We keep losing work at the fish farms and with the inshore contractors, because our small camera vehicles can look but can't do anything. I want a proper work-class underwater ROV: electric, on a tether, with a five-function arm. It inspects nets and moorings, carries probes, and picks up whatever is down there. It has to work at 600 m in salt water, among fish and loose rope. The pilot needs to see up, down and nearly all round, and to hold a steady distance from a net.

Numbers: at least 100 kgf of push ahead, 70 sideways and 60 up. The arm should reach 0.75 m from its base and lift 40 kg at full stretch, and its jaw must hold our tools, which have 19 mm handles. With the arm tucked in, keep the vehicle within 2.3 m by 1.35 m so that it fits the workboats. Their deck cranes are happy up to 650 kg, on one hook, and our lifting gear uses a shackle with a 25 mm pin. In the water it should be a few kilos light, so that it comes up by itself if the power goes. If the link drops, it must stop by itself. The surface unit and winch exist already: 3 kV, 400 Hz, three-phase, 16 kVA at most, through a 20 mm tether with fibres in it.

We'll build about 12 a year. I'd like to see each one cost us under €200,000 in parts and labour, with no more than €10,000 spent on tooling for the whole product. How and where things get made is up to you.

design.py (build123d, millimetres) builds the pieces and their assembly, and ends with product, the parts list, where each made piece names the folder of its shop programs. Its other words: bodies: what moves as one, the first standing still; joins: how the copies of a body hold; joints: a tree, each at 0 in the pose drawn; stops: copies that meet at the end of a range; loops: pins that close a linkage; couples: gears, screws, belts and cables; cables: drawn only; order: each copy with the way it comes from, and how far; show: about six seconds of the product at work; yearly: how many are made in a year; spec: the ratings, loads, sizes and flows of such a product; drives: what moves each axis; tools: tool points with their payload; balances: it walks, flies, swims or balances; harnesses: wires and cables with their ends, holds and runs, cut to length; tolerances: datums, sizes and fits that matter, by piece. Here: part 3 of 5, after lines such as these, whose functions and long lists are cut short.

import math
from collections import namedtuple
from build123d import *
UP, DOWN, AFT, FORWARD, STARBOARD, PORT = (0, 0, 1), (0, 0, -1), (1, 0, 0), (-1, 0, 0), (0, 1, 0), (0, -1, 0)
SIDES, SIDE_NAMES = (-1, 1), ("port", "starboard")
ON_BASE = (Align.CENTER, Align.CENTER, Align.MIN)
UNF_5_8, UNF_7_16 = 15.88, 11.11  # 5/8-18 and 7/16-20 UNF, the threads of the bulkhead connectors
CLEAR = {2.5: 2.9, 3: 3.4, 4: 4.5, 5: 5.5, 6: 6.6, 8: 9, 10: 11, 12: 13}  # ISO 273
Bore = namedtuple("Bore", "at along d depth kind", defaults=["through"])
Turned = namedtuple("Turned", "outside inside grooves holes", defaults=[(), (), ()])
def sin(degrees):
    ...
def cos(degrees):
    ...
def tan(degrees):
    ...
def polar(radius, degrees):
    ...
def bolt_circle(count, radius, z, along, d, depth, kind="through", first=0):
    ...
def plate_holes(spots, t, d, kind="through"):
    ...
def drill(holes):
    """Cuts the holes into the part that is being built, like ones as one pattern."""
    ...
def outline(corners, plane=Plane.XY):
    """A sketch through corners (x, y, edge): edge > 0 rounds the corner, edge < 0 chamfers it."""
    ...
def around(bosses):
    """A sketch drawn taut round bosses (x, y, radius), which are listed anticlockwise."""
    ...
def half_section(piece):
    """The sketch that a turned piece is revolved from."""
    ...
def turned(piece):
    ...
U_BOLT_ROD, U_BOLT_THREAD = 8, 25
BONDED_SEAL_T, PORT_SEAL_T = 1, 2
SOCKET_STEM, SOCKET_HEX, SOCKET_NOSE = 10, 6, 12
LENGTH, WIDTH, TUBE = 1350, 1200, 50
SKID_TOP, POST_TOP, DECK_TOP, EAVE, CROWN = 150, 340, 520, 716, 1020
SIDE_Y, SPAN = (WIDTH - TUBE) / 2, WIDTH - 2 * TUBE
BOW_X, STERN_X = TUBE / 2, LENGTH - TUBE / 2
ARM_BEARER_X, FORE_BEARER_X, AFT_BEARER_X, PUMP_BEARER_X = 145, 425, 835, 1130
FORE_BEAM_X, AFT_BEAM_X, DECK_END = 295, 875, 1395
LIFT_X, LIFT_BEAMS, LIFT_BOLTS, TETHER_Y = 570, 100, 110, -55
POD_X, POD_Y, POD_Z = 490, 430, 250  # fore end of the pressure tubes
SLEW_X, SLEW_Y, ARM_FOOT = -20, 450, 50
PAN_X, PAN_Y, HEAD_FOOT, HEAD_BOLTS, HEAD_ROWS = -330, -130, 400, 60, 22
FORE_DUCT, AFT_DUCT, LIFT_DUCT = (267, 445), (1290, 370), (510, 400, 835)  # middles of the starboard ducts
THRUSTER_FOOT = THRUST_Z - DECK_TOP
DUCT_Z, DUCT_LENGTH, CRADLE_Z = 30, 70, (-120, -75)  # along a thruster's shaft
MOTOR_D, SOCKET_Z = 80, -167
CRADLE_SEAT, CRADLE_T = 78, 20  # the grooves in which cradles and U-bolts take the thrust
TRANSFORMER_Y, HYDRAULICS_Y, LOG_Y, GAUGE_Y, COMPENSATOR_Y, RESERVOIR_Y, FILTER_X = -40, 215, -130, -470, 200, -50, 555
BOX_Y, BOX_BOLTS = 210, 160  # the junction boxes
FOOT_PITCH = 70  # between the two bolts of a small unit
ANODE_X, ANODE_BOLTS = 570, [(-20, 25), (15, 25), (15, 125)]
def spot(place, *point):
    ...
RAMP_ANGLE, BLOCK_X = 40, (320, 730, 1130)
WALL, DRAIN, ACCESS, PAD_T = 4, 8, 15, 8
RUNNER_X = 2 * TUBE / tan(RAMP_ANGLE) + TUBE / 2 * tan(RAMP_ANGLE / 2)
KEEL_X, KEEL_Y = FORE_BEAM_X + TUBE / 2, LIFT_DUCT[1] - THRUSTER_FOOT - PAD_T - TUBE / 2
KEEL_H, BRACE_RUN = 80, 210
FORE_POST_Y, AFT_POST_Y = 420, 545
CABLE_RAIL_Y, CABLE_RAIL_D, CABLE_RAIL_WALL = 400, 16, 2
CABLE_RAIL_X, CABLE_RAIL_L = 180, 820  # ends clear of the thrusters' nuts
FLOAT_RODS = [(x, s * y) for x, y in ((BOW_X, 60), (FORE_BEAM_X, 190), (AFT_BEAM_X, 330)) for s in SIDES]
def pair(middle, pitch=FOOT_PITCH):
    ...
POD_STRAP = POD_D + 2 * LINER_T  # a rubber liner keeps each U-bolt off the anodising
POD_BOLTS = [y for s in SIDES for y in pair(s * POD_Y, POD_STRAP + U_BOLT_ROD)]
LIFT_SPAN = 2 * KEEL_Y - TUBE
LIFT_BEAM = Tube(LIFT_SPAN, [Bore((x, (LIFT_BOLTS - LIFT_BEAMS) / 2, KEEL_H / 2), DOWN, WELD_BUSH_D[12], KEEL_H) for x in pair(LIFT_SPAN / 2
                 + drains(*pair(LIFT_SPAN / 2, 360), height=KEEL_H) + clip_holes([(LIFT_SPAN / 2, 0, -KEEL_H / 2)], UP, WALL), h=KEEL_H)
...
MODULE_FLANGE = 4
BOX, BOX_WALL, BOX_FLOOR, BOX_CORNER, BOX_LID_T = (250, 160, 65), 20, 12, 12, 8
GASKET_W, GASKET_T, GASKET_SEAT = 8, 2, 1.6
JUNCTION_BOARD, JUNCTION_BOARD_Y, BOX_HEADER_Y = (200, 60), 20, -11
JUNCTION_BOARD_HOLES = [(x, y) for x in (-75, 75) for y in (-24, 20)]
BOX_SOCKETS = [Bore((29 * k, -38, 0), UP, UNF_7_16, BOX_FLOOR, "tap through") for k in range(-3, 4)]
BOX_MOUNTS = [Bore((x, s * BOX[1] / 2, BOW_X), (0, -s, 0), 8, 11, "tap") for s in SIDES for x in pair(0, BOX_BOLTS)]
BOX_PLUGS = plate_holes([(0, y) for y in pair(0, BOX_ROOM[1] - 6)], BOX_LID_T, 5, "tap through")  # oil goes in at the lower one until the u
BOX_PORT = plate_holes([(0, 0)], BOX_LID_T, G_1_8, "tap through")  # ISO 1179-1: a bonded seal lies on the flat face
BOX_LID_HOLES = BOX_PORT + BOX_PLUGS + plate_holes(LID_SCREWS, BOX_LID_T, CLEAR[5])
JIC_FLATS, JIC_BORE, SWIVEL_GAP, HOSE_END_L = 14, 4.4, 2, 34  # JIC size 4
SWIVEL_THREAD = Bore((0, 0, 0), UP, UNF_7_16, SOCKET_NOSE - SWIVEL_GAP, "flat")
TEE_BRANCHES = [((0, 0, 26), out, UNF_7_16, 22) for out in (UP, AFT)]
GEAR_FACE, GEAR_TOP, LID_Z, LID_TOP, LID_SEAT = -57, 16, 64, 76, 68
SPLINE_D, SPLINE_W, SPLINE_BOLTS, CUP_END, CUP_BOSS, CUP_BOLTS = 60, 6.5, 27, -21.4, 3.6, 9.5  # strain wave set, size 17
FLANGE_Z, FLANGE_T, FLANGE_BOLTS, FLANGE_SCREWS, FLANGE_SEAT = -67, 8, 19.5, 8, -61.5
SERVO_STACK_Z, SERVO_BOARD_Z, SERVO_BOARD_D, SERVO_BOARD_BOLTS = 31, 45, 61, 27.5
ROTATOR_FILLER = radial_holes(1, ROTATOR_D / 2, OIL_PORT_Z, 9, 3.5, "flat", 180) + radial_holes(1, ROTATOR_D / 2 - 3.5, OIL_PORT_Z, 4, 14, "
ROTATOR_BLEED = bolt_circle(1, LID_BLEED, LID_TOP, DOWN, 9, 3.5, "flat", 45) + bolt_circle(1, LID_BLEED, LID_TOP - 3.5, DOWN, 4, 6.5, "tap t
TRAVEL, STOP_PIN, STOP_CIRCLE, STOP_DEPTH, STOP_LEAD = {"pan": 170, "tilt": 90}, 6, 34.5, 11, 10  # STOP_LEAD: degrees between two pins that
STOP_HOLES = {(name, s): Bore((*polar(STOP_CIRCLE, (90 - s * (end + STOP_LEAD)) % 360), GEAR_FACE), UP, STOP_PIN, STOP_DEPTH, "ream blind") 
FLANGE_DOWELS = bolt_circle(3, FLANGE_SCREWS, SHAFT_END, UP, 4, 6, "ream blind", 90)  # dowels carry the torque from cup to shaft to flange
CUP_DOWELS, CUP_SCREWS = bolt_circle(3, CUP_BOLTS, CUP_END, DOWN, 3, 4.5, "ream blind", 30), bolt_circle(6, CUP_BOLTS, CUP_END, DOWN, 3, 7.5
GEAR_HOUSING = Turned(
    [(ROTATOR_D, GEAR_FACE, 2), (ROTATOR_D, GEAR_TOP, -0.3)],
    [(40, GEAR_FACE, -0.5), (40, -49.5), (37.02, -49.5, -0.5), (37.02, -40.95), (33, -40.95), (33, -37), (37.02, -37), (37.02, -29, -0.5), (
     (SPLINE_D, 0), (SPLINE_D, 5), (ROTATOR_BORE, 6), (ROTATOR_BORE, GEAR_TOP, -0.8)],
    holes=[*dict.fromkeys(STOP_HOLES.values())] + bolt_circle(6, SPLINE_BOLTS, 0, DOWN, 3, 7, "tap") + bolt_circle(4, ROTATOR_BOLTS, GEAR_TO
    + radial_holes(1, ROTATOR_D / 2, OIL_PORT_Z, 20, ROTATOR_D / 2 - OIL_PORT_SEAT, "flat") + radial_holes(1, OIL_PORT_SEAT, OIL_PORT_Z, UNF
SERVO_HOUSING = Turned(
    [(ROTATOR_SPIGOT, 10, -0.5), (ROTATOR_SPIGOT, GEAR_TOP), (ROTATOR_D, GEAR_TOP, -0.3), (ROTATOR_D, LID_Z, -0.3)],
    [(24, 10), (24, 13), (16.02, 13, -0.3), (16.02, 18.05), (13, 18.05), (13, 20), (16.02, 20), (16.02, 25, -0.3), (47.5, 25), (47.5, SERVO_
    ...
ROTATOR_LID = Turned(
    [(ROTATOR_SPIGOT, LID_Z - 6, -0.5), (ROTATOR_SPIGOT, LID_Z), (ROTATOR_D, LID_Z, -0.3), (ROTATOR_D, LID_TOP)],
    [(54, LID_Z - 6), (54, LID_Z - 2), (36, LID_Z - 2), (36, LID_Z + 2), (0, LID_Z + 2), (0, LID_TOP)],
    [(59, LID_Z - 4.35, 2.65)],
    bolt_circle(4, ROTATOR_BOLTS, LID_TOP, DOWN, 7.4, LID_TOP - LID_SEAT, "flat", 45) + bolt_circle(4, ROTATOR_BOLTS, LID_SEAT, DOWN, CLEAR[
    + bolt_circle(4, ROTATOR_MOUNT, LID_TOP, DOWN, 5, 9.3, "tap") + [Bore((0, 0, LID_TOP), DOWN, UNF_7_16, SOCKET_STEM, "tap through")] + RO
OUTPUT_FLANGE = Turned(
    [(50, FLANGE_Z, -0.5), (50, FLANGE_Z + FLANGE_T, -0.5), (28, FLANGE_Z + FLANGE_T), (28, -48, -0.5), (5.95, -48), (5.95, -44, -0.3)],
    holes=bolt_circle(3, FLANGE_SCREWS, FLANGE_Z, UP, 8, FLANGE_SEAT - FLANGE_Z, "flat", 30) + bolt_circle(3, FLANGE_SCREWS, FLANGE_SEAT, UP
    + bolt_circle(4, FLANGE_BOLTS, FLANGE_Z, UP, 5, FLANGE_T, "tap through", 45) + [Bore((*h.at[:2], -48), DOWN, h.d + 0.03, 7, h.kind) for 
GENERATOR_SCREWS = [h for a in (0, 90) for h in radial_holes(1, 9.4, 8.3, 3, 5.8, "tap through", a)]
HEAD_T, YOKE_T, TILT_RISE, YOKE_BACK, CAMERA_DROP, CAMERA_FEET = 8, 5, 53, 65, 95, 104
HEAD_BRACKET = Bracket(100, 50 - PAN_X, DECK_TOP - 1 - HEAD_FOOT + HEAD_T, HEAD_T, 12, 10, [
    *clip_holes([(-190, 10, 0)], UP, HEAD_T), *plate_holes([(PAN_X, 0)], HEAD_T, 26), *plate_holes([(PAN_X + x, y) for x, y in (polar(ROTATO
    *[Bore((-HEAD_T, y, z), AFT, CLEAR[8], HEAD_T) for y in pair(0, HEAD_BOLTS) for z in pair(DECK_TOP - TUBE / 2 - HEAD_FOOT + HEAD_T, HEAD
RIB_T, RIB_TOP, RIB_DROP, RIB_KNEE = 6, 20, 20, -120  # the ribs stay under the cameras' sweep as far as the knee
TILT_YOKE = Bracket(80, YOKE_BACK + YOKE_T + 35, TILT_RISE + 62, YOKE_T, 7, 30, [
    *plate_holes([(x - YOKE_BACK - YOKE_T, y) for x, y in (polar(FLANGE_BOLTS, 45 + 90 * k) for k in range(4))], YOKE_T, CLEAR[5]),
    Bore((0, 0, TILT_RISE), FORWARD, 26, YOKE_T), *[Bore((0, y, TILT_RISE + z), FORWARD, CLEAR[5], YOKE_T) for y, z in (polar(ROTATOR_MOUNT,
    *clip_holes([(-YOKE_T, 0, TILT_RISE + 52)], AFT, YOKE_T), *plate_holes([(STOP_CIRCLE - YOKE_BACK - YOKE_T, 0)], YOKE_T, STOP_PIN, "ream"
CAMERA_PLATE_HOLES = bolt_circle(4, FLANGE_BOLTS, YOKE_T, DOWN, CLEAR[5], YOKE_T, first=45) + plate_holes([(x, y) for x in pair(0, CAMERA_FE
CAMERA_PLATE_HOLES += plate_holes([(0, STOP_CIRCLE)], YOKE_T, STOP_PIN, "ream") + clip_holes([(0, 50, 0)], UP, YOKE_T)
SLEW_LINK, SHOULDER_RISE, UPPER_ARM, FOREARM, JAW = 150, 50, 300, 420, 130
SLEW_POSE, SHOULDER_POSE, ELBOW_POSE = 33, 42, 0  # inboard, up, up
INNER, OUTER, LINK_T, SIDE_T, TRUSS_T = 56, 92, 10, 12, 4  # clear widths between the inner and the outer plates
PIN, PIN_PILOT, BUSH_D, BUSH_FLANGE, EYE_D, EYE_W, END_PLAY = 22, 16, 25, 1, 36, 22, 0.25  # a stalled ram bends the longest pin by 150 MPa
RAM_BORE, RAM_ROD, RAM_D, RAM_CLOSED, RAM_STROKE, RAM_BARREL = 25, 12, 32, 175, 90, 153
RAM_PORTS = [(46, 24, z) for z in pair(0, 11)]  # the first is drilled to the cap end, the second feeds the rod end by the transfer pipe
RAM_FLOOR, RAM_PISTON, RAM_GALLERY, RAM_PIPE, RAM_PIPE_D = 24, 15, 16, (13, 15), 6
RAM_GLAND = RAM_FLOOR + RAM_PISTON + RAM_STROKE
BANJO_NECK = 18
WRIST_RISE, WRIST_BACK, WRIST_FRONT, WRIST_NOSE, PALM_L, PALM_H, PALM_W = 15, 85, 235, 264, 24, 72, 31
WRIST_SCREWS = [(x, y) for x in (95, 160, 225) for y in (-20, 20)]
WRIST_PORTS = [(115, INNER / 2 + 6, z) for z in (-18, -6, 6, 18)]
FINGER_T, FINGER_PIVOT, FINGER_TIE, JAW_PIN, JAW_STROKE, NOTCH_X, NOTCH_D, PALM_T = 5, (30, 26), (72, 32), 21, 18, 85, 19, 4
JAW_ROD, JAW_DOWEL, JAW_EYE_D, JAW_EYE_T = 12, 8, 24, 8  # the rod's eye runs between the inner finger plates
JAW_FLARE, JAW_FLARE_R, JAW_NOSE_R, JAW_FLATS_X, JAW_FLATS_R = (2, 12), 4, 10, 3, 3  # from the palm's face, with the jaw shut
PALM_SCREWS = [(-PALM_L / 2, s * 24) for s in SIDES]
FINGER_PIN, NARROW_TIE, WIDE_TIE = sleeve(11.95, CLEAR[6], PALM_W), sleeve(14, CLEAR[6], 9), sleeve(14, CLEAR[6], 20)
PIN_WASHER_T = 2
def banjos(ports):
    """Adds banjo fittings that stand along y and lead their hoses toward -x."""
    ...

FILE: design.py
def oil_way(*corners):
    """Drillings from corner to corner, 3 and 2.5 across in turn."""
    return [Bore(a, tuple(Vector(b) - Vector(a)), (3, 2.5)[k % 2], math.dist(a, b) + 0.5) for k, (a, b) in enumerate(zip(corners, corners[1:]))]


def make_ram_barrel():
    """The rear eye is at the origin, the rod points along x, the two ports along y."""
    (x, y, cap), (_, _, rod) = RAM_PORTS
    with BuildPart() as barrel:
        with Locations(Plane.YZ.offset(19)):
            Cylinder(RAM_D / 2, RAM_BARREL - 19, align=ON_BASE)
        chamfer(barrel.edges().filter_by(GeomType.CIRCLE), 1.5)
        extrude(around([(0, 0, EYE_D / 2), (21, -10, 0), (21, 10, 0)]), amount=EYE_W / 2, both=True)
        extrude(outline([(6, -12), (19.5, -12, 1), (19.5, 19.5, 4), (6, 19.5, 2)], Plane.YZ.offset(21)), amount=33)  # port block
        extrude(outline([(4, 4), (17, 4, 1), (17, 19, 3), (4, 19, 1)], Plane.YZ.offset(RAM_GLAND)), amount=6, both=True)  # rod-end boss
        with Locations(Plane((x, *RAM_PIPE), z_dir=AFT)):
            Cylinder(RAM_PIPE_D / 2, RAM_GLAND - x, align=ON_BASE)
        banjos(RAM_PORTS)
        Hole(BUSH_D / 2)
        drill([Bore((RAM_FLOOR, 0, 0), AFT, RAM_BORE, RAM_GLAND - RAM_FLOOR), Bore((RAM_FLOOR, 0, 0), AFT, RAM_ROD + 0.06, RAM_BARREL)])
        drill(oil_way((x - BANJO_NECK, y, cap), (x, y, cap), (x, RAM_GALLERY, cap), (RAM_FLOOR, RAM_GALLERY, cap), (RAM_FLOOR, 6, cap)))
        drill(oil_way((x - BANJO_NECK, y, rod), (x, y, rod), (x, RAM_GALLERY, rod), (x, *RAM_PIPE), (RAM_GLAND, *RAM_PIPE), (RAM_GLAND, 6, 7)))
    return barrel.part


def make_ram_rod():
    """The rod's eye is at the origin."""
    with BuildPart() as rod:
        with Locations(Plane.YZ.offset(RAM_FLOOR - RAM_CLOSED)):
            Cylinder(RAM_BORE / 2 - 0.03, RAM_PISTON, align=ON_BASE)
            Cylinder(RAM_ROD / 2, RAM_CLOSED - RAM_FLOOR, align=ON_BASE)
        Cylinder(EYE_D / 2, EYE_W)
        Hole(BUSH_D / 2)
    return rod.part


WRIST_HOLES = [Bore((x, y, s * INNER / 2), (0, 0, -s), 6, 12, "tap") for s in SIDES for x, y in WRIST_SCREWS]
PALM_HOLES = [Bore((x, y, PALM_W / 2), DOWN, 6, PALM_W, "tap through") for x, y in PALM_SCREWS]


def make_wrist_body():
    with BuildPart() as body:
        with BuildSketch(Plane.YZ.offset(WRIST_BACK)):
            RectangleRounded(INNER, INNER, 3)
        extrude(amount=WRIST_FRONT - WRIST_BACK)
        with Locations(Plane.YZ.offset(WRIST_FRONT)):
            Cone(INNER / 2 - 1, 19, WRIST_NOSE - WRIST_FRONT, align=ON_BASE)
        banjos(WRIST_PORTS)
        drill([*WRIST_HOLES, Bore((WRIST_NOSE, 0, 0), FORWARD, 25.06, 90), Bore((WRIST_NOSE - 59.9, 0, 0), FORWARD, 32.2, 30.2)])
    return body.part


def make_wrist_spindle():
    """The face of its palm is at x = 0."""
    root = WRIST_NOSE - 90 - FOREARM + JAW
    with BuildPart() as spindle:
        Box(PALM_L, PALM_H, PALM_W, align=(Align.MAX, Align.CENTER, Align.CENTER))
        chamfer(spindle.edges().filter_by(Axis.Z), 3)
        with Locations(Plane.YZ.offset(root)):
            Cylinder(12.5, -root - 1, align=ON_BASE)
            Cylinder(16, 30, align=ON_BASE)  # gerotor
        drill([Bore((0, 0, 0), FORWARD, 12.06, 60), Bore((-70, 0, 0), AFT, 20, JAW_STROKE + 12)])
        drill(PALM_HOLES)
    return spindle.part


def make_jaw_piston():
    """The rod flares into its eye, a head with two flats. Rod and eye are one piece; the piston is screwed on inside the unit."""
    rod, eye, (neck, belly) = JAW_ROD / 2, JAW_EYE_D / 2, JAW_FLARE
    nose = JAW_PIN + eye
    with BuildPart() as piston:
        with Locations(Plane.YZ.offset(-70)):
            Cylinder(9.97, 12, align=ON_BASE)
        revolve(outline([(-70, 0), (nose, 0), (nose, eye, JAW_NOSE_R), (belly, eye, JAW_FLARE_R), (neck, rod, JAW_FLARE_R), (-70, rod)]), Axis.X)
        for s in SIDES:
            flat = [(JAW_FLATS_X, s * JAW_EYE_T / 2, JAW_FLATS_R), (nose, s * JAW_EYE_T / 2), (nose, s * JAW_EYE_D), (JAW_FLATS_X, s * JAW_EYE_D)]
            extrude(outline(flat, Plane.XZ), amount=JAW_EYE_D, both=True, mode=Mode.SUBTRACT)
        with Locations((JAW_PIN, 0)):
            Hole(JAW_DOWEL / 2)
    return piston.part


def make_dowel(d, length):
    return turned(Turned([(d, 0, -0.3), (d, length, -0.3)]))


PROBE_OFFSET, PROBE_L, PROBE_HANG = 70, 300, 21
JAW_HALF = WIDE_TIE.outside[1][1] / 2 + FINGER_T
PROBE_HANDLE = Turned([(NOTCH_D, -JAW_HALF - 15, -2), (NOTCH_D, JAW_HALF), (30, JAW_HALF), (30, 21), (NOTCH_D, 24), (NOTCH_D, PROBE_OFFSET)])


def make_probe():
    """Its handle lies along z, and it hangs along x."""
    with BuildPart() as probe:
        add(turned(Turned([(24, -18, 4), (24, 185), (38, 195), (38, PROBE_L, 8)])).moved(Pos(0, 0, PROBE_OFFSET) * Rot(0, 90, 0)))
        add(turned(PROBE_HANDLE))
    return probe.part


# ======================================================================== bought units: each lies along x, looks toward -x, and stands on z = 0
# outside: corners (diameter, x, edge); height of the axis; x of its clamp bands; width of their feet; tapped holes
Unit = namedtuple("Unit", "outside height bands foot holes window", defaults=[0])
BAND_W, WINDOW_T = 24, 6


def foot_holes(xs, ys=(0,), size=8, depth=18):
    return [Bore((x, y, 0), UP, size, depth, "flat") for x in xs for y in ys]


def unit(u):
    with BuildPart() as part:
        add(turned(Turned(u.outside)).moved(Pos(0, 0, u.height) * Rot(0, 90, 0)))
        for x in u.bands:
            radius = [d for d, at, *_ in u.outside if at <= x][-1] / 2
            with BuildSketch(Plane.YZ.offset(x)):
                Rectangle(u.foot, max(u.height - radius / 2, 22), align=(Align.CENTER, Align.MIN))
                with Locations((0, u.height)):
                    Circle(radius + 2)
            extrude(amount=BAND_W / 2, both=True)
        drill(u.holes + ([Bore((u.outside[0][1], 0, u.height), AFT, u.window, WINDOW_T + 3, "flat")] if u.window else []))
    return part.part


def tail(x, d=16):
    """The moulded gland that a unit's lead leaves by."""
    return [(d, x), (d, x + 12), (10, x + 26)]


def add_glands(glands):
    """glands: (foot point, direction, diameter, length)"""
    for at, direction, d, length in glands:
        with Locations(Plane(at, z_dir=direction).offset(-8)):
            Cylinder(d / 2, length + 8, align=ON_BASE)


def with_glands(u, glands):
    with BuildPart() as part:
        add(unit(u))
        add_glands(glands)
    return part.part


TRANSFORMER_FEET, PUMP_FEET, VALVE_FEET = (0, AFT_BEARER_X - FORE_BEARER_X), (0, PUMP_BEARER_X - AFT_BEARER_X), (0, FORE_BEARER_X - ARM_BEARER_X)
TRANSFORMER = Unit([(220, -70, 8), (220, -45), (204, -45), (204, 445), (220, 445), (220, 470, 8)], 114, TRANSFORMER_FEET, 170, foot_holes(TRANSFORMER_FEET, pair(0, 2 * FOOT_PITCH)))
TRANSFORMER_GLANDS = [((LIFT_X - FORE_BEARER_X, TETHER_Y - TRANSFORMER_Y, 208), UP, 44, 48), *[((470, y, z), AFT, 24, 40) for y, z in ((-60, 130), (50, 150), (40, 70))],
                      *[((470, y, z), AFT, 12, 20) for y, z in ((-30, 180), (-45, 70), (5, 110), (-20, 35))]]
PUMP = Unit([(90, -110, 5), (90, -40), (140, -40, 3), (140, -20), (124, -20), (124, 315), (140, 315), (140, 335, 5)], 76, PUMP_FEET, 100, foot_holes(PUMP_FEET, pair(0)))
PUMP_GLANDS = [((335, 0, 76), AFT, 24, 30), *[((-110, y, 66), FORWARD, 16, 20) for y in pair(0, 44)], ((-75, 0, 121), UP, 16, 20)]
COMPENSATOR = Unit([(16, -215), (16, -190), (76, -190, 8), (76, 110), (84, 110), (84, 150, 6), *tail(150, 12)], 62, (0,), 96, foot_holes((0,), pair(0)))
RESERVOIR = Unit([(110, -130, 30), (110, 130, 30), *tail(130)], 60, pair(0), 44, foot_holes(pair(0)))
DEPTH_GAUGE = Unit([(58, -65, 14), (58, 65, 4), *tail(65)], 62, pair(0), 30, foot_holes(pair(0)))
COMPASS = Unit([(70, -55, 6), (70, 55, 4), *tail(55)], 42, pair(0), MAST, foot_holes(pair(0)))
# The log looks ahead, over the bow tube: in a fish pen it locks on the net, and gives the distance from it and the speed along it.
DOPPLER_LOG = Unit([(80, -140), (124, -123), (124, -90), (110, -90), (110, 35, 5), *tail(35)], 70, (0,), 96, foot_holes((0,), pair(0)))
LAMP = Unit([(72, -16, 3), (72, 22), *[(d, 26 + 10 * k + x) for k in range(5) for d, x in ((56, 0), (56, 5), (66, 5), (66, 9))], (44, 84), *tail(84)], 44, (2,), 30, foot_holes((0,), depth=14), 58)
BOW_CAMERA = Unit([(84, 25, 3), (84, 45), (76, 45), (76, 150, 6)], 72, (62,), 30, foot_holes((0,), depth=14), 64)
ZOOM_CAMERA = Unit([(104, -105, 3), (104, -78), (96, -78), (96, 90, 6), *tail(90)], 54, pair(0, CAMERA_FEET), 30, foot_holes(pair(0, CAMERA_FEET), size=6, depth=13), 84)
LOW_LIGHT_CAMERA = Unit([(76, -95, 3), (76, -72), (68, -72), (68, 75, 6), *tail(75)], 44, pair(0, CAMERA_FEET), 30, ZOOM_CAMERA.holes, 58)
TRANSPONDER = Unit([(14, -265, 5), (14, -150), (40, -140), (52, -120, 10), (52, 140, 5)], 32, (-95, 5), 22, foot_holes((-95, 5), size=6, depth=12))
TRANSPONDER_AT, TRANSPONDER_LEAN, STAY_T = (468, -520, 635), 12, 12
VALVE_PACK = (330, 120, 100)
VALVE_PORTS = [((x, y, VALVE_PACK[2]), UP, 13, 18) for x in (20, 60, 100, 140, 165) for y in pair(0, 20)]  # G 1/8
VALVE_LINES = [(((VALVE_FEET[1] + VALVE_PACK[0]) / 2, *at[1:]), AFT, d, length) for at, _, d, length in PUMP_GLANDS[1:3]]  # G 1/4 return and pressure
VALVE_GLAND = ((VALVE_FEET[1] - 10, 0, VALVE_PACK[2]), UP, 18, 18)
# Each line has a meter-in flow control, and a counterbalance valve (3 to 1) that holds the load, lowers it and relieves the port
OIL_BAR, PORT_RELIEF_BAR = 140, 180
VALVE_THROTTLES = [((x, -VALVE_PACK[1] / 2, z), PORT, 12, 10) for x in range(20, 200, 40) for z in (45, 75)]
VALVE_RELIEFS = [((x, -y, z), STARBOARD, 19, 22) for (x, y, z), *_ in VALVE_THROTTLES]
PUMP_ENABLE = [((x, 0, 90), out, 12, 20) for (x, *_), out, *_ in (VALVE_LINES[0], PUMP_GLANDS[1])]  # on the valve pack and on the pump
VALVE_HOLES, SMALL_FOOT = foot_holes(VALVE_FEET, pair(0)), foot_holes(pair(0))
SONAR_D, SONAR_H, SONAR_T = 80, 152, 8
ALTIMETER_X, ALTIMETER_L = 85, 195
BOW_CAMERA_GLAND, ALTIMETER_GLAND, SONAR_GLAND = ((125, 0, 110), UP, 14, 20), ((ALTIMETER_X + 20, 0, 130), AFT, 14, 20), ((0, -SONAR_D / 2, 26), PORT, 16, 20)
FILTER_GLANDS = [((x, -40, 70), PORT, 14, 25) for x in pair(0, 36)]
SPLICE_T = 14  # the moulded Y that shares one outlet between depth gauge and compass
SPLICE_GLANDS = [((x, y, SPLICE_T / 2), out, 10, 14) for x, y, out in ((36, 0, AFT), (-12, -9, FORWARD), (-12, 9, FORWARD))]

def make_transformer():
    return with_glands(TRANSFORMER, TRANSFORMER_GLANDS)


def make_pump():
    return with_glands(PUMP, [*PUMP_GLANDS, PUMP_ENABLE[1]])


def make_compensator():
    return unit(COMPENSATOR)


def make_reservoir():
    return unit(RESERVOIR)


def make_depth_gauge():
    return unit(DEPTH_GAUGE)


def make_compass():
    return unit(COMPASS)


def make_y_splice():
    with BuildPart() as splice:
        extrude(outline([(-12, -17, 2), (10, -17, 10), (36, -8, 2), (36, 8, 2), (10, 17, 10), (-12, 17, 2)]), amount=SPLICE_T)
        add_glands(SPLICE_GLANDS)
        Hole(CLEAR[4] / 2)
    return splice.part


def make_doppler_log():
    return unit(DOPPLER_LOG)


def make_lamp():
    return unit(LAMP)


def make_zoom_camera():
    return unit(ZOOM_CAMERA)


def make_low_light_camera():
    return unit(LOW_LIGHT_CAMERA)


def make_transponder():
    return unit(TRANSPONDER)


def make_bow_camera():
    with BuildPart() as camera:
        add(unit(BOW_CAMERA))
        add_glands([BOW_CAMERA_GLAND])
        extrude(around([(0, 0, 14), (BOW_CAMERA.bands[0], 0, 14)]), amount=16)
        drill(BOW_CAMERA.holes)
    return camera.part


def make_window(u):
    with BuildPart() as glass:
        with Locations(Plane((u.outside[0][1] + 3, 0, u.height), z_dir=AFT)):
            Cylinder(u.window / 2, WINDOW_T, align=ON_BASE)
    return glass.part


def make_altimeter():
    with BuildPart() as sounder:
        extrude(around([(0, 0, 14), (ALTIMETER_X, 0, 26)]), amount=16)
        add(turned(Turned([(40, 0), (40, ALTIMETER_L, 4)])).moved(Pos(ALTIMETER_X, 0, 0)))
        add_glands([ALTIMETER_GLAND])
        drill(LAMP.holes)
    return sounder.part


def make_sonar():
    with BuildPart() as sonar:
        revolve(half_section(Turned([(SONAR_FLANGE, 0), (SONAR_FLANGE, SONAR_T), (SONAR_D, SONAR_T), (SONAR_D, SONAR_H, 6)])), Axis.Z)
        add_glands([SONAR_GLAND])
        drill(bolt_circle(3, SONAR_BOLTS, SONAR_T, DOWN, CLEAR[6], SONAR_T, first=90))
    return sonar.part


def make_valve_pack():
    length, width, height = VALVE_PACK
    middle = VALVE_FEET[1] / 2
    with BuildPart() as pack:
        with Locations((middle, 0, 0)):
            Box(length, width, height, align=ON_BASE)
        fillet(pack.edges().filter_by(Axis.Z), 10)
        add_glands([*VALVE_PORTS, *VALVE_LINES, *VALVE_THROTTLES, *VALVE_RELIEFS, VALVE_GLAND, PUMP_ENABLE[0]])
        drill(VALVE_HOLES)
    return pack.part


def make_oil_filter():
    with BuildPart() as housing:
        Box(100, 44, 50, align=ON_BASE)
        revolve(half_section(Turned([(90, 50, 3), (90, 135, 22)])), Axis.Z)
        add_glands(FILTER_GLANDS)
        drill(SMALL_FOOT)
    return housing.part


TRIM_WEIGHT = (200, 100, 50)
TRIM_HOLES = plate_holes([(x, 0) for x in pair(0)], TRIM_WEIGHT[2], CLEAR[8])


def make_trim_weight():
    with BuildPart() as ingot:
        Box(*TRIM_WEIGHT, align=ON_BASE)
        chamfer(ingot.edges().group_by(Axis.Z)[-1], 5)
        drill(TRIM_HOLES)
    return ingot.part


STAY_HOLES = plate_holes([(TRANSPONDER_AT[0] + x * sin(TRANSPONDER_LEAN), TRANSPONDER_AT[2] - x * cos(TRANSPONDER_LEAN)) for x in TRANSPONDER.bands], STAY_T, CLEAR[6])


def make_transponder_stay():
    edge = lambda z, s: TRANSPONDER_AT[0] + (TRANSPONDER_AT[2] - z) * tan(TRANSPONDER_LEAN) + s * 18
    low, high, top = DECK_TOP - TUBE + 6, DECK_TOP - 6, 750
    with BuildPart() as stay:
        extrude(outline([(KEEL_X, low), (edge(low, 1), low, 15), (edge(top, 1), top, 8), (edge(top, -1), top, 8), (edge(high, -1), high, 12), (KEEL_X, high)]), amount=STAY_T)
        drill(STAY_HOLES)
    return stay.part


# ======================================================================== where each copy lies, what holds it, and the order of fitting
PLACES, BODIES = {}, {"frame": []}
JOINS, JOINTS, STOPS, LOOPS, COUPLES, DRIVES = [], [], [], [], [], []
HERE, OVER, UPRIGHT, ATHWART, STANDING = Pos(), Rot(180, 0, 0), Rot(90, 0, 0), Rot(0, 0, 90), Rot(0, -90, 0)


def copy(piece, place, body="frame"):
    PLACES.setdefault(piece, []).append(place)
    name = f"{piece}-{len(PLACES[piece])}"
    BODIES.setdefault(body, []).append(name)
    return name


def way(place, direction):
    return [round(b - a, 6) for a, b in zip(spot(place, 0, 0, 0), spot(place, *direction))]


def put(copies, direction=None, travel=0, at=HERE):
    step = {"put": [copies] if isinstance(copies, str) else list(copies)}
    return step | {"from": way(at, direction), "travel": travel} if direction else step


def group(name, steps, direction, travel, at=HERE):
    return [{"group": name, "steps": steps}, put("@" + name, direction, travel, at)]


def join(how, name, *others):
    JOINS.extend([name, other, how] for other in others)
    return name


def fasten(piece, at, holes, above=0.0, body="frame", travel=70):
    """Steps that put a screw, bolt or washer at each hole, so far above its mouth."""
    steps = {}
    for h in holes:
        out = tuple(-v for v in h.along)
        steps.setdefault(out, []).append(copy(piece, at * Plane(h.at, z_dir=out).location * Pos(0, 0, above), body))
    return [put(copies, out, travel, at) for out, copies in steps.items()]


def far_ends(holes):
    return [h._replace(at=tuple(Vector(h.at) + Vector(h.along) * h.depth), along=tuple(-v for v in h.along)) for h in holes]


def sized(holes, d):
    return [h for h in holes if h.d == d]


def hinge(name, on, moves, at, axis=UP, **more):
    JOINTS.append({"name": name, "type": "hinge", "on": on, "moves": moves, "at": spot(at, 0, 0, 0), "axis": way(at, axis)} | more)


def slide(name, on, moves, at, travel):
    JOINTS.append({"name": name, "type": "slide", "on": on, "moves": moves, "at": spot(at, 0, 0, 0), "axis": way(at, AFT), "range": travel})


def bearing(size, at, fixed, turning):
    return [copy(f"Inner ring {size}", at, turning), copy(f"Outer ring {size}", at, fixed)]


def strap_down(cradle, u_bolt_name, at, zs, d, block, below):
    """Steps that hang U-bolts and cradles on a round body, and for the nuts that draw them down."""
    cradles = [copy(cradle, at * Pos(0, 0, z - block.t / 2)) for z in zs]
    bolts = [copy(u_bolt_name, at * Pos(0, 0, z)) for z in zs]
    legs = [Bore((x, -block.drop - below, z), (0, 1, 0), 8, 0) for z in zs for x in pair(0, d + U_BOLT_ROD)]
    return [put(bolts, (0, 1, 0), 300, at), put(cradles, (0, -1, 0), 150, at)], fasten("Locknut M8", at, legs, travel=60)


def cross_tube(x, top):
    return Pos(x, -SPAN / 2, top - TUBE / 2) * ATHWART


def fit_skid():
    sides, rails = [], []
    for s in SIDES:
        y = s * SIDE_Y
        rail = copy("Skid rail", Pos(0, y, SKID_TOP - TUBE / 2))
        runner = copy("Runner", Pos(RUNNER_X, y, TUBE / 2) * UPRIGHT)
        blocks = [join("weld", copy("Skid block", Pos(x, y, TUBE) * STANDING), rail, runner) for x in BLOCK_X]
        ramps = [join("weld", copy("Ramp", Pos(x, y, TUBE / 2) * Rot(0, 0, turn) * UPRIGHT * Rot(0, 0, RAMP_ANGLE)), rail, runner) for x, turn in ((RUNNER_X, 180), (LENGTH - RUNNER_X, 0))]
        posts = [join("weld", copy("Skid post", Pos(x, y, SKID_TOP) * STANDING), rail) for x in (BOW_X, STERN_X)]
        bushes = [join("weld", copy("Weld bush", Pos(ANODE_X + x, y + TUBE / 2, z) * UPRIGHT), rail if z > TUBE else runner) for x, z in ANODE_BOLTS]
        sides.append([put(rail), put(blocks + ramps, DOWN, 120), put(runner, DOWN, 120), put(posts, UP, 100), put(bushes, (0, s, 0), 60)])
        rails.append(rail)
    across = (("Bow tube", BOW_X), ("Arm bearer", ARM_BEARER_X), ("Pod bearer", FORE_BEARER_X), ("Pod bearer", AFT_BEARER_X), ("Stern tube", PUMP_BEARER_X), ("Stern tube", STERN_X))
    tubes = [join("weld", copy(piece, cross_tube(x, SKID_TOP)), *rails) for piece, x in across]
    bushes = [join("weld", copy("Weld bush", Pos(x, y, SKID_TOP - TUBE)), tube) for tube, (_, x) in zip(tubes, across[:2]) for y in pair(SLEW_Y, ARM_FOOT)]
    bushes += [join("weld", copy("Small weld bush", Pos(x, y, SKID_TOP - TUBE)), tube) for tube, (_, x) in zip(tubes[2:], across[2:4]) for y in POD_BOLTS]
    boss = join("weld", copy("Earth boss", BOND_AT), tubes[4])
    steps = [*sides[0], put(tubes, STARBOARD, 100), put(bushes, UP, 60), put(boss, FORWARD, 40), *group("starboard side", sides[1], STARBOARD, 100)]
    for s, holes in zip(SIDES, (ANODE_HOLES, far_ends(ANODE_HOLES))):
        at = Pos(ANODE_X, s * (SPAN - ANODE_HOLES[0].depth) / 2 - ANODE_HOLES[0].depth / 2, 0)
        steps += [put(copy("Anode", at), (0, -s, 0), 100), *fasten("Bolt M10x90", at, holes, TUBE, travel=110), *fasten("Locknut M10", at, far_ends(holes), travel=30)]
    return steps


FILTER_AT = Pos(FILTER_X, -KEEL_Y, DECK_TOP - KEEL_H) * OVER
RESERVOIR_AT = Pos(STERN_X, RESERVOIR_Y, DECK_TOP - TUBE) * OVER * Rot(0, 0, -90)
COMPENSATORS_AT = [Pos(AFT_BEAM_X, s * COMPENSATOR_Y, DECK_TOP - TUBE) * OVER * Rot(0, 0, 90 + s * 90) for s in SIDES]


def fit_junction_box(name, side):
    at = Plane((0, side * BOX_Y, DECK_TOP - TUBE - BOX[1] / 2), x_dir=(0, -side, 0), z_dir=AFT).location
    board_at, lid_at, holes = at * Pos(0, JUNCTION_BOARD_Y, BOX_FLOOR + STANDOFF), at * Pos(0, 0, BOX[2]), plate_holes(JUNCTION_BOARD_HOLES, BOARD_T, 3)
    ports = [at * Pos(h.at) * OVER for h in BOX_SOCKETS]
    sockets, plugs, board = [copy("Signal socket", p) for p in ports], [copy("Signal plug", p * Pos(0, 0, SOCKET_HEX)) for p in ports], copy("Junction board", board_at)
    adapter_at = lid_at * Pos(0, 0, BOX_LID_T + PORT_SEAL_T)
    fittings, cones = [put(copy("Hose adapter", adapter_at), AFT, 30)], [adapter_at * Pos(0, 0, SOCKET_HEX + SWIVEL_GAP)]
    if side > 0:
        fittings.append(put(copy("Hose tee", cones[0]), AFT, 30))
        cones = [cones[0] * Plane(root, z_dir=out).location * Pos(0, 0, length - SWIVEL_THREAD.depth) for root, out, _, length in TEE_BRANCHES]
    hose_ends = [copy("Hose end", cone) for cone in cones]
    steps = [put(copy("Junction box", at)), put(sockets, FORWARD, 30), *fasten("Standoff", board_at, holes, -STANDOFF - BOARD_T), put(board, AFT, 70), *fasten("Cap screw M3x6", board_at, holes),
             put(copy("Box gasket", lid_at * Pos(0, 0, -GASKET_SEAT)), AFT, 30), put(copy("Box lid", lid_at), AFT, 30), *fasten("Cap screw M5x16", lid_at, sized(BOX_LID_HOLES, CLEAR[5])),
             *fasten("Port seal", lid_at, BOX_PORT, travel=20), *fittings, *[put(fitting, UP, 30, cone) for fitting, cone in zip(hose_ends, cones)],
             *fasten("Bonded seal M5", lid_at, BOX_PLUGS, travel=20), *fasten("Button screw M5x8", lid_at, BOX_PLUGS, BONDED_SEAL_T, travel=20)]
    BOXES[side] = dict(name=name, at=at, ports=ports, sockets=sockets, plugs=plugs, board=board, board_at=board_at, hose_ends=hose_ends)
    hung_by = [h for h in BOX_MOUNTS if way(at, h.along)[2] < 0]
    return [*group(name, steps, DOWN, 200), *fasten("Cap screw M8x12", at, hung_by, WALL), put(plugs, FORWARD, 40)]


def fit_under_deck():
    steps = fit_unit("Oil filter", FILTER_AT, SMALL_FOOT) + fit_unit("Reservoir", RESERVOIR_AT, RESERVOIR.holes)
    for s, name, at in zip(SIDES, SIDE_NAMES, COMPENSATORS_AT):
        steps += fit_unit("Compensator", at, COMPENSATOR.holes) + fit_junction_box(f"{name} junction box", s)
    return steps


def fit_lift_post():
    foot_at, post_at, eye = Pos(LIFT_X, 0, DECK_TOP), Pos(LIFT_X, 0, POST_ROOT) * STANDING, LIFT_POST.holes[:1]
    foot, post = copy("Lift foot", foot_at), copy("Lift post", post_at)
    bushes = [join("weld", copy("Post bush", post_at * Plane(h.at, z_dir=h.along).location), post) for h in LIFT_POST.holes]
    return [*group("lift post", [put(foot), put(join("weld", post, foot), UP, 60), put(bushes, PORT, 60)], UP, 100),
            *fasten("Bolt M12x120", foot_at, LIFT_FOOT_HOLES, travel=130), *fasten("Locknut M12", foot_at, far_ends(LIFT_FOOT_HOLES), KEEL_H, travel=40),
            put(copy("Cable stocking", Pos(LIFT_X, -POST_W / 2, STOCKING_EYE)), PORT, 40), *fasten("Bolt M12x80", post_at, eye, THIMBLE_T, travel=90), *fasten("Locknut M12", post_at, far_ends(eye))]


def fit_deck():
    z = DECK_TOP - TUBE / 2
    bow, fore, aft, stern = [copy(piece, cross_tube(x, DECK_TOP)) for piece, x in (("Bow beam", BOW_X), ("Fore beam", FORE_BEAM_X), ("Aft beam", AFT_BEAM_X), ("Stern beam", STERN_X))]
    keels = [join("weld", copy("Keel", Pos(KEEL_X, s * KEEL_Y, DECK_TOP - KEEL_H / 2)), fore, aft) for s in SIDES]
    lift_at = [Pos(x, s * LIFT_SPAN / 2, DECK_TOP - KEEL_H / 2) * Rot(0, 0, -s * 90) for s, x in zip(SIDES, pair(LIFT_X, LIFT_BEAMS))]
    lift_beams = [join("weld", copy("Lift beam", at), *keels) for at in lift_at]
    fore_rails = [join("weld", copy("Fore rail", Pos(0, s * SIDE_Y, z)), bow, fore) for s in SIDES]
    aft_rails = [join("weld", copy("Aft rail", Pos(AFT_BEAM_X - TUBE / 2, s * SIDE_Y, z)), aft, stern) for s in SIDES]
    steps = [put(keels[0]), put(lift_beams, UP, 100), put(keels[1], UP, 100), put([fore, aft], UP, 100), put(fore_rails + aft_rails, UP, 100), put([bow, stern], UP, 100)]
    beams = {BOW_X: bow, FORE_BEAM_X: fore, AFT_BEAM_X: aft}
    steps.append(put([join("weld", copy("Large weld bush", Pos(x, y, DECK_TOP - TUBE)), beams[x]) for x, y in FLOAT_RODS], UP, 60))
    steps.append(put([join("weld", copy("Lift bush", at * Pos(h.at) * OVER), beam) for at, beam in zip(lift_at, lift_beams) for h in LIFT_BEAM.holes[:2]], UP, 100))
    for s, keel, rail in zip(SIDES, keels, aft_rails):
        lying = Pos(0, 0, DECK_TOP - PAD_T) if s > 0 else Pos(0, 0, DECK_TOP) * OVER
        brace = Pos(AFT_BEAM_X - TUBE / 2 - BRACE_RUN, s * (KEEL_Y + TUBE / 2), z) * Rot(0, 0, s * 45) * Rot(90 - s * 90, 0, 0)
        pad = join("weld", copy("Lift pad", Pos(0, s * (KEEL_Y + (TUBE + PAD_T) / 2) + PAD_T / 2, 0) * UPRIGHT), keel)
        ribs_at = Pos(LIFT_DUCT[0], s * (LIFT_DUCT[1] - THRUSTER_FOOT), 0) * Rot(0, 0, s * 90) * UPRIGHT
        ribs = [join("weld", copy("Pad rib", at), pad) for at in either_side(ribs_at, PAD_RIB_GAP, PAD_T)]
        steps += [
            *group(f"{SIDE_NAMES[s > 0]} lift pad", [put(pad), put(ribs, (0, s, 0), 40)], (0, s, 0), 100),
            put([join("weld", copy("Brace", brace), keel, aft), join("weld", copy("Fore pad", lying), bow, fore), join("weld", copy("Aft pad", lying), rail, stern)], UP, 100),
            put([join("weld", copy("Fore post", Pos(FORE_POST.h / 2 + 3, s * FORE_POST_Y, DECK_TOP) * STANDING), bow),
                 join("weld", copy("Aft post", Pos(STERN_X + 10, s * AFT_POST_Y, DECK_TOP) * STANDING), stern)], UP, 100),
            put([join("weld", copy("Deck leg", Pos(x, s * SIDE_Y, POST_TOP) * STANDING), on) for x, on in ((BOW_X, fore_rails[s > 0]), (STERN_X, rail))]
                + [join("weld", copy("Cable rail", Pos(CABLE_RAIL_X, s * CABLE_RAIL_Y, DECK_TOP - TUBE - CABLE_RAIL_D / 2) * Rot(0, 90, 0)), fore, aft)], DOWN, 100)]
    steps.append(put(join("weld", copy("Compass mast", Pos(FORE_BEAM_X, 0, DECK_TOP) * STANDING), fore), UP, 100))
    steps += [put(join("weld", copy("Transponder stay", Pos(0, TRANSPONDER_AT[1] + STAY_T, 0) * UPRIGHT), fore), UP, 300), *fit_lift_post(), *fit_under_deck()]
    corners = [Pos(x + WALL - (TUBE - SPIGOT_BAR) / 2, s * SIDE_Y, POST_TOP) for s in SIDES for x in (BOW_X, STERN_X)]
    bolts = lambda k: [step for at in corners for step in fasten("Bolt M12x25", at, SPIGOT_HOLES[k:k + 1], WALL, travel=40)]
    return [put([copy("Spigot", at) for at in corners], UP, 200), *bolts(0), *group("deck", steps, UP, 600), *bolts(1)]


def oil_screw(at, port, body="frame"):
    """Steps that shut a bleed or filling hole."""
    return [*fasten("Bonded seal M4", at, port[-1:], 0, body, 20), *fasten("Button screw M4x8", at, port[-1:], BONDED_SEAL_T, body, 20)]


def fit_thruster(name, mount, hand, upright):
    at = mount * Rot(0, 0, (0 if way(mount, AFT)[0] > 0 else 180) if upright else -90)  # turns the connector aft or down
    on_shaft = lambda piece, z=0, turn=HERE: copy(piece, at * Pos(0, 0, z) * turn, name)
    fixed = lambda piece, z=0, turn=HERE: copy(piece, at * Pos(0, 0, z) * turn)
    tube, nose, tail_piece, shaft = fixed("Motor tube"), fixed("Motor nose"), fixed("Motor tail"), on_shaft("Motor shaft")
    windings, magnets = join("glue", fixed("Thruster stator", STACK_Z), tube), join("glue", on_shaft("Thruster rotor", STACK_Z), shaft)
    bearings = [bearing(size, at * Pos(0, 0, z), "frame", name) for size, z in (("6001", TAIL_FACE - 8), ("6002", -SPIGOT_L), ("6002", 9 - SPIGOT_L))]
    pin = join("press", on_shaft("Dowel 4x28", DRIVE_PIN_Z, Rot(0, 90, 0) * Pos(0, 0, -14)), shaft)
    join("press", shaft, *[inner for inner, _ in bearings])
    socket_at, plunger_at = at * Pos(SOCKET_SEAT, 0, SOCKET_Z) * Rot(0, 90, 0), at * Pos(0, 0, PLUNGER_Z)
    connector = copy("Motor socket", socket_at)
    propeller_copy = on_shaft(f"{hand} propeller", HUB_Z)
    inlet, outlet, filler = at * Pos(0, 0, GRILLE_SEAT), at * Pos(0, 0, DUCT_Z + DUCT_LENGTH), sized(MOTOR_TAIL.holes, 5)
    stud, earthing = earth_stud(at * Pos(*MOTOR_EARTH, -MOTOR_L) * OVER)
    shaft_steps = [
        put(shaft), put(magnets, DOWN, 120, at), put(bearings[0], DOWN, 30, at), put(fixed("Bearing retainer", -SPIGOT_L - RETAINER_T), UP, 120, at), put(bearings[1], UP, 120, at), put(bearings[2], UP, 120, at),
        put(on_shaft("Shaft circlip", CIRCLIP_Z + CIRCLIP_SLOT - CIRCLIP_T), UP, 120, at),
        *group(f"{name} nose", [put(nose), put(fixed("O-ring 66x3", -17), DOWN, 30, at), put(join("press", fixed("Thruster seal", SEAL_Z + 7, OVER), nose), UP, 30, at)], UP, 130, at),
        *fasten("Button screw M3x8", at, sized(MOTOR_NOSE.holes, 3), RETAINER_T)]
    steps = [
        put(tube), put(windings, UP, 150, at),
        *group(f"{name} tail", [put(tail_piece), put(fixed("O-ring 66x3", TAIL_FACE - 5), UP, 30, at), put(connector, UP, 30, socket_at), *earthing], DOWN, 60, at),
        *group(f"{name} shaft", shaft_steps, UP, 160, at), *fasten("Countersunk screw M4x10", at, MOTOR_TUBE.holes, -0.32, travel=20),
        put(fixed("Diaphragm"), DOWN, 30, at), put(fixed("Plunger", PLUNGER_Z), DOWN, 30, at), put(fixed("Plunger spring", SPRING_SEAT), DOWN, 40, at), put(fixed("Motor dome"), DOWN, 60, at),
        *fasten("Cap screw M4x16", at, sized(MOTOR_DOME.holes, CLEAR[4])), *fasten("Stop washer", plunger_at, PLUNGER.holes, travel=20), *fasten("Cap screw M5x12", plunger_at, PLUNGER.holes, STOP_WASHER_T, travel=20),
        *fasten("Bonded seal M5", at, filler, travel=20), *fasten("Button screw M5x10", at, filler, BONDED_SEAL_T, travel=20), *oil_screw(at, MOTOR_BLEED),
        *group(f"{name} duct", [put(fixed("Duct")), put(copy("Grille", inlet), DOWN, 30, at), *fasten("Button screw M4x12", at, DUCT.holes[:4], GRILLE_T)], UP, 120, at),
        *fasten("Button screw M4x10", inlet, GRILLE_HOLES[:4]),
        put(pin, AFT, 30, at), put(propeller_copy, UP, 80, at), put(on_shaft("Propeller cone", HUB_Z + HUB_L), UP, 50, at), put(on_shaft("Cap screw M6x25", HUB_Z + HUB_L + 14), UP, 60, at),
        put(copy("Outlet grille", outlet), UP, 40, at), *fasten("Button screw M4x12", outlet, OUTLET_HOLES)]
    hinge(name, "frame", name, at)
    DRIVES.append({"joint": name, "by": [windings, magnets], "rated": 5, "peak": 10, "speed": 2900 * 6})
    straps, nuts = strap_down("Thruster cradle", "Thruster U bolt", mount, CRADLE_Z, CRADLE_SEAT, THRUSTER_CRADLE, PAD_T)
    plug = copy("Elbow plug" if upright else "Motor plug", socket_at * Pos(0, 0, SOCKET_HEX))
    THRUSTERS[name] = dict(at=at, port=socket_at, stator=windings, socket=connector, plug=plug, stud=stud)
    return [{"group": name, "steps": [*steps, *straps, put(plug, UP, 40, socket_at)]}, put("@" + name) | {"path": [way(mount, (0, 25, 0)), (0, 0, 300)]}, *nuts]


def earth_stud(at):
    """The stud, and the steps that fit it."""
    stud = copy("Earth stud", at * Pos(0, 0, LOCK_WASHER_T + LUG_T))
    return stud, [put(copy("Lock washer", at), UP, 40, at), put(stud, UP, 40, at)]


def pod_place(side):
    return Plane((POD_X, side * POD_Y, POD_Z), x_dir=STARBOARD, z_dir=AFT).location

def fit_pod(name, side):
    at = pod_place(side)
    cap_at, tray_at = at * Pos(0, 0, POD_L), Pos(POD_X + POD_L, side * POD_Y, POD_Z + TRAY_Z)
    guide_at = cap_at * Pos(0, 0, -TRAY_L - TRAY_GUIDE_T)
    drive_at, control_at = tray_at * Pos(DRIVE_BOARD_X, 0, TRAY_T + STANDOFF), tray_at * Pos(CONTROL_BOARD_X, 0, -STANDOFF) * OVER
    ports = [(kind, cap_at * Pos(*polar(SOCKET_CIRCLE, a), POD_CAP_T)) for kind, angles in (("Feed", POWER_ANGLES[:1]), ("Power", POWER_ANGLES[1:]), ("Signal", SIGNAL_ANGLES[:-1]), ("Fibre", SIGNAL_ANGLES[-1:])) for a in angles]
    sockets = [copy(f"{kind} socket", p) for kind, p in ports]
    tray, drive, control = copy("Tray", tray_at), copy("Drive board", drive_at), copy("Control board", control_at)
    studs, earthing = zip(*[earth_stud(tray_at * Pos(x, y, TRAY_T)) for x, y in EARTH_STUDS])
    pipes = [join("glue", copy("Heat pipe", tray_at * Pos(HEAT_PIPE_X, y) * OVER), tray) for y in pair(0, HEAT_PIPES)]
    tray_steps, modules = [put(tray), put(pipes, DOWN, 30), *sum(earthing, [])], []
    fan, leak = copy("Fan", guide_at * Pos(0, FAN_RISE, TRAY_GUIDE_T)), copy("Leak probe", guide_at * Pos(0, -LEAK_DROP, TRAY_GUIDE_T))
    for piece, s in zip(("Converter", "Multiplexer"), SIDES):
        module_at = tray_at * Pos(MODULE_X, s * MODULE_Y, 0) * OVER
        modules.append(copy(piece, module_at))
        tray_steps += [put(modules[-1], DOWN, 50), *fasten("Cap screw M3x8", module_at, plate_holes(MODULE_BOLTS, MODULE_FLANGE, 3))]
    bridges = [join("solder", copy("Power module", drive_at * Pos(x, y, -STANDOFF)), drive) for x, y in POWER_MODULES]
    for board_at, holes, board in ((drive_at, DRIVE_BOARD_HOLES, group(f"{name} drives", [put(drive), put(bridges, DOWN, 30)], UP, 60)), (control_at, CONTROL_BOARD_HOLES, [put(control, DOWN, 60)])):
        holes = plate_holes(holes, BOARD_T, 3)
        tray_steps += [*fasten("Standoff", board_at, holes, -STANDOFF - BOARD_T), *board, *fasten("Cap screw M3x6", board_at, holes)]
    guide = [put(copy("Tray guide", guide_at)), put(fan, AFT, 30), *fasten("Cap screw M4x35", guide_at, sized(TRAY_GUIDE_HOLES, 4), FAN_T),
             put(leak, AFT, 30), *fasten("Cap screw M3x16", guide_at, sized(TRAY_GUIDE_HOLES, 3), LEAK_PROBE[2])]
    tray_steps += [*fasten("Cap screw M3x8", drive_at, plate_holes(BRIDGE_SCREWS, 0, 3), BRIDGE[2] - STANDOFF),
                   *group(f"{name} fan", guide, FORWARD, 40), *fasten("Cap screw M4x16", guide_at, far_ends(TRAY_GUIDE_HOLES[:2]))]
    rings = lambda place, s: [put(copy("O-ring 156x3.53", place * Pos(0, 0, s * z)), (s, 0, 0), 40) for z in POD_GROOVES]
    cap_steps = [put(copy("Pod cap", cap_at)), *rings(cap_at, -1), *fasten("Vent plug", cap_at, [POD_VENT], travel=30), put(sockets, AFT, 30), tray_steps[0] | {"from": FORWARD, "travel": 60},
                 *fasten("Cap screw M5x12", tray_at, far_ends(TRAY.holes[:2])), *tray_steps[1:]]
    tube, nose = copy("Pod tube", at), copy("Pod nose", at)
    steps = [put(tube), *group(f"{name} nose", [put(nose), *rings(at, 1)], FORWARD, 60), *group(f"{name} rack", cap_steps, AFT, 500),
             *fasten("Countersunk screw M6x16", at, POD_TUBE.holes, -0.33, travel=30)]
    for end_at, seat in ((at, NOSE_ANODE), (cap_at, CAP_ANODE)):
        steps += [*fasten("Pod anode", end_at, [seat], travel=30), *fasten("Cap screw M6x40", end_at, [seat], POD_ANODE_L)]
    bearers = (FORE_BEARER_X - POD_X, AFT_BEARER_X - POD_X)
    steps.append(put([copy("Strap liner", at * Pos(0, 0, z)) for z in bearers], UP, 120))
    straps, nuts = strap_down("Pod cradle", "Pod U bolt", at, bearers, POD_STRAP, POD_CRADLE, TUBE)
    plugs = [copy(f"{kind} plug", p * Pos(0, 0, SOCKET_HEX)) for kind, p in ports]
    PODS[side] = dict(name=name, at=tray_at, ports=[p for _, p in ports], sockets=sockets, plugs=plugs, studs=studs, fan=fan, leak=leak, drive=drive, drive_at=drive_at, control=control, control_at=control_at, converter=modules[0], multiplexer=modules[1])
    return [*group(name, steps + straps, UP, 300), *nuts, put(plugs, AFT, 40)]


def fit_unit(piece, at, holes, screw="Cap screw M8x20", grip=WALL, body="frame", window=None, direction=UP, travel=70):
    name = copy(piece, at, body)
    return [put([name, copy(window, at, body)] if window else name, direction, 60, at), *fasten(screw, at, holes, grip, body, travel)]


def fit_rotator(name, at, fixed, turning):
    """Steps that build one rotator."""
    motor = f"{name} rotor"
    part = lambda piece, z=0, body=fixed: copy(piece, at * Pos(0, 0, z), body)
    gear_housing, servo_housing = part("Gear housing"), part("Servo housing")
    output, shaft = part("Output shaft", 0, turning), part("Servo shaft", 0, motor)
    cup, generator = part("Flexspline", 0, turning), part("Wave generator", 0, motor)
    windings, magnets = join("glue", part("Servo stator", SERVO_STACK_Z), servo_housing), join("glue", part("Servo rotor", SERVO_STACK_Z - 2, motor), shaft)
    large = [bearing("6805", at * Pos(0, 0, z), fixed, turning) for z in (-37, -48)]
    small = [bearing("688", at * Pos(0, 0, z), fixed, motor) for z in (20, 13)]
    for seat, bore, (inner, outer) in ((output, gear_housing, zip(*large)), (shaft, servo_housing, zip(*small))):
        join("press", seat, *inner)
        join("glue", bore, *outer)
    dowels = lambda piece, holes, host, body: [join("press", copy(piece, at * Plane(h.at, z_dir=h.along).location, body), host) for h in far_ends(holes)]
    stops = dowels("Dowel 6x20", dict.fromkeys(STOP_HOLES[name, s] for s in SIDES), gear_housing, fixed)
    board, connector, flange_screws = part("Servo board", SERVO_BOARD_Z), part("Signal socket", LID_TOP), sized(OUTPUT_FLANGE.holes, CLEAR[4])
    ROTATORS[name] = dict(at=at, stops=stops, stator=windings, board=board, socket=connector, plug=part("Signal plug", LID_TOP + SOCKET_HEX))
    servo = [
        put(servo_housing), put(part("O-ring 59x2", 13), DOWN, 20, at), put(windings, UP, 60, at),
        *group(f"{name} motor shaft", [put(shaft), put([magnets, join("glue", part("Encoder magnet", 39, motor), shaft)], UP, 30, at),
                                       put(small[0], DOWN, 40, at), put(part("Rotor spacer", 18, motor), DOWN, 40, at)], UP, 80, at), put(small[1], DOWN, 30, at),
        put(part("Generator spacer", 11.1, motor), DOWN, 30, at), put(generator, DOWN, 30, at), *fasten("Set screw M3x5", at, GENERATOR_SCREWS, -0.4, motor, 15),
        put(board, UP, 40, at), *fasten("Cap screw M2.5x6", at, sized(SERVO_HOUSING.holes, 2.5), BOARD_T, fixed)]
    spindle = [put(output), put(dowels("Dowel 3x8", CUP_DOWELS, output, turning), UP, 20, at), put(dowels("Dowel 4x12", FLANGE_DOWELS, output, turning), DOWN, 20, at),
               put(large[0], DOWN, 40, at), put(part("Output spacer", -41, turning), DOWN, 40, at)]
    lid = [put(part("Rotator lid")), put(part("O-ring 59x2", LID_Z - 3), DOWN, 20, at), put(connector, UP, 30, at)]
    hinge(name, fixed, turning, at, DOWN, range=[-TRAVEL[name], TRAVEL[name]])
    hinge(motor, fixed, motor, at, DOWN)
    COUPLES.append({"follows": motor, "drive": name, "ratio": -100, "between": [generator, cup], "unit": True})
    DRIVES.append({"joint": name, "by": [windings, magnets], "rated": 15, "peak": 35, "speed": 24})
    return [
        put(gear_housing), put(stops, DOWN, 30, at), *group(f"{name} output", spindle, UP, 80, at), put(large[1], DOWN, 30, at),
        put(join("press", part("Rotator seal", GEAR_FACE + 0.5), gear_housing), DOWN, 30, at),
        put(part("Output flange", 0, turning), DOWN, 40, at), *fasten("Bonded seal M4", at, flange_screws, 0, turning), *fasten("Cap screw M4x25", at, flange_screws, BONDED_SEAL_T, turning),
        put(cup, UP, 60, at), *fasten("Cap screw M3x10", at, CUP_SCREWS, CUP_BOSS, turning),
        put(part("Circular spline"), UP, 40, at), *fasten("Cap screw M3x12", at, sized(GEAR_HOUSING.holes, 3), SPLINE_W, fixed),
        *group(f"{name} motor", servo, UP, 40, at), *group(f"{name} lid", lid, UP, 30, at), *fasten("Cap screw M4x60", at, sized(ROTATOR_LID.holes, CLEAR[4]), 0, fixed, 80),
        *fasten("Rotator compensator", at, sized(GEAR_HOUSING.holes, UNF_7_16), 0, fixed, 30), *oil_screw(at, ROTATOR_BLEED, fixed), *oil_screw(at, ROTATOR_FILLER, fixed)]


PAN_AT = Pos(PAN_X, PAN_Y, HEAD_FOOT + LID_TOP) * OVER
YOKE_Z = HEAD_FOOT + LID_TOP - FLANGE_Z
TILT_AT = Pos(PAN_X, PAN_Y - YOKE_BACK + LID_TOP, YOKE_Z + TILT_RISE) * UPRIGHT


def fit_stop_pin(name, plate, body):
    at, stops = ROTATORS[name]["at"], ROTATORS[name]["stops"]
    pin = join("press", copy("Dowel 6x14", at * Pos(0, STOP_CIRCLE, FLANGE_Z - YOKE_T), body), plate)
    STOPS.extend({"joint": name, "at": s * TRAVEL[name], "between": [pin, stop]} for s, stop in zip(SIDES, (stops[0], stops[-1])))
    return group(f"{name} plate", [put(plate), put(pin, UP, 20, at)], DOWN, 40, at)


def fit_head():
    bracket_at, yoke_at = Pos(0, PAN_Y, HEAD_FOOT - HEAD_T), Pos(PAN_X, PAN_Y - YOKE_BACK - YOKE_T, YOKE_Z) * Rot(0, 0, -90)
    plate_at = TILT_AT * Pos(0, 0, FLANGE_Z - YOKE_T)
    pan, tilt, bracket = fit_rotator("pan", PAN_AT, "frame", "head"), fit_rotator("tilt", TILT_AT, "head", "cameras"), copy("Head bracket", bracket_at)
    ribs = [join("weld", copy("Head rib", at), bracket) for at in either_side(bracket_at * UPRIGHT, HEAD_BRACKET.width, RIB_T)]
    cameras = [*fit_stop_pin("tilt", copy("Camera plate", plate_at, "cameras"), "cameras"), *fasten("Cap screw M5x12", plate_at, far_ends(CAMERA_PLATE_HOLES[:4]), 0, "cameras")]
    for piece, u, drop in (("Zoom camera", ZOOM_CAMERA, CAMERA_DROP), ("Low light camera", LOW_LIGHT_CAMERA, 0)):
        cameras += fit_unit(piece, plate_at * Pos(0, -drop, 0) * OVER, u.holes, "Bolt M6x16", YOKE_T, "cameras", piece + " window", travel=22)
    steps = [
        put(bracket), put(ribs[0], STARBOARD, 40), put(ribs[1], PORT, 40), *group("pan rotator", pan, UP, 60),
        *fasten("Cap screw M5x16", PAN_AT, sized(ROTATOR_LID.holes, 5), HEAD_T), put(ROTATORS["pan"]["plug"], DOWN, 40),
        *fit_stop_pin("pan", copy("Tilt yoke", yoke_at, "head"), "head"), *fasten("Cap screw M5x12", yoke_at, TILT_YOKE.holes[:4], 0, "head"),
        *group("tilt rotator", tilt, STARBOARD, 160),
        *fasten("Cap screw M5x12", TILT_AT, sized(ROTATOR_LID.holes, 5), YOKE_T, "head"), put(ROTATORS["tilt"]["plug"], PORT, 40), *cameras]
    holes = sized(HEAD_BRACKET.holes, CLEAR[8])
    return [*group("camera head", steps, FORWARD, 60), *fasten("Cap screw M8x25", bracket_at, far_ends(holes), WALL, travel=90), *fasten("Locknut M8", bracket_at, holes)]


BASE_AT = Pos(SLEW_X, SLEW_Y, SKID_TOP + LINK_T + OUTER / 2) * Rot(0, 0, 180)
SLEW_AT = BASE_AT * Rot(0, 0, SLEW_POSE)
SHOULDER_AT = SLEW_AT * Pos(SLEW_LINK, 0, SHOULDER_RISE) * UPRIGHT
UPPER_AT = SHOULDER_AT * Rot(0, 0, SHOULDER_POSE)
FORE_AT = UPPER_AT * Pos(UPPER_ARM, 0) * Rot(0, 0, ELBOW_POSE)
WRIST_AT = FORE_AT * Pos(0, WRIST_RISE)
PALM_AT = WRIST_AT * Pos(FOREARM - JAW, 0)


def either_side(at, clear, t):
    """Places of two plates of thickness t, so far apart."""
    return [at * Pos(0, 0, -clear / 2 - t), at * Pos(0, 0, clear / 2)]


def fit_ram(name, at, anchor, rod_at, crank, on, works, ports=HERE):
    """Barrel and rod of a ram that reaches from anchor on one link to crank on the next, and the steps that bush its eyes."""
    x, y, _ = spot(at.inverse() * rod_at, *crank)
    length = math.dist(anchor, (x, y))
    place = at * Pos(anchor) * Rot(0, 0, math.degrees(math.atan2(y - anchor[1], x - anchor[0]))) * ports
    ram = [copy("Ram barrel", place, f"{name} barrel"), copy("Ram rod", place * Pos(length, 0), f"{name} rod")]
    RAMS[name] = ram[0], place
    hinge(f"{name} ram swing", on, f"{name} barrel", place, range=[-30, 30])
    slide(f"{name} ram", f"{name} barrel", f"{name} rod", place, [RAM_CLOSED - length, RAM_CLOSED + RAM_STROKE - length])
    LOOPS.append({"between": [f"{name} rod", works], "at": spot(rod_at, *crank), "axis": way(at, UP)})
    eyes = zip((place, place * Pos(length, 0)), ram, ("barrel", "rod"))
    return ram, [put(ram), *[step for eye, part, body in eyes for step in fit_bushes(eye, [part, part], f"{name} {body}", EYE_W)]]


def pin_ends(at, pin, body, above=0.5):
    return [*fasten("Pin washer", at, pin.holes, above, body, 30), *fasten("Button screw M8x16", at, pin.holes, above + PIN_WASHER_T, body, 30)]


def spacers(piece, size, at, clear, body):
    return [copy(piece, p, body) for p in either_side(at, clear + 2 * END_PLAY, size.outside[1][1])]
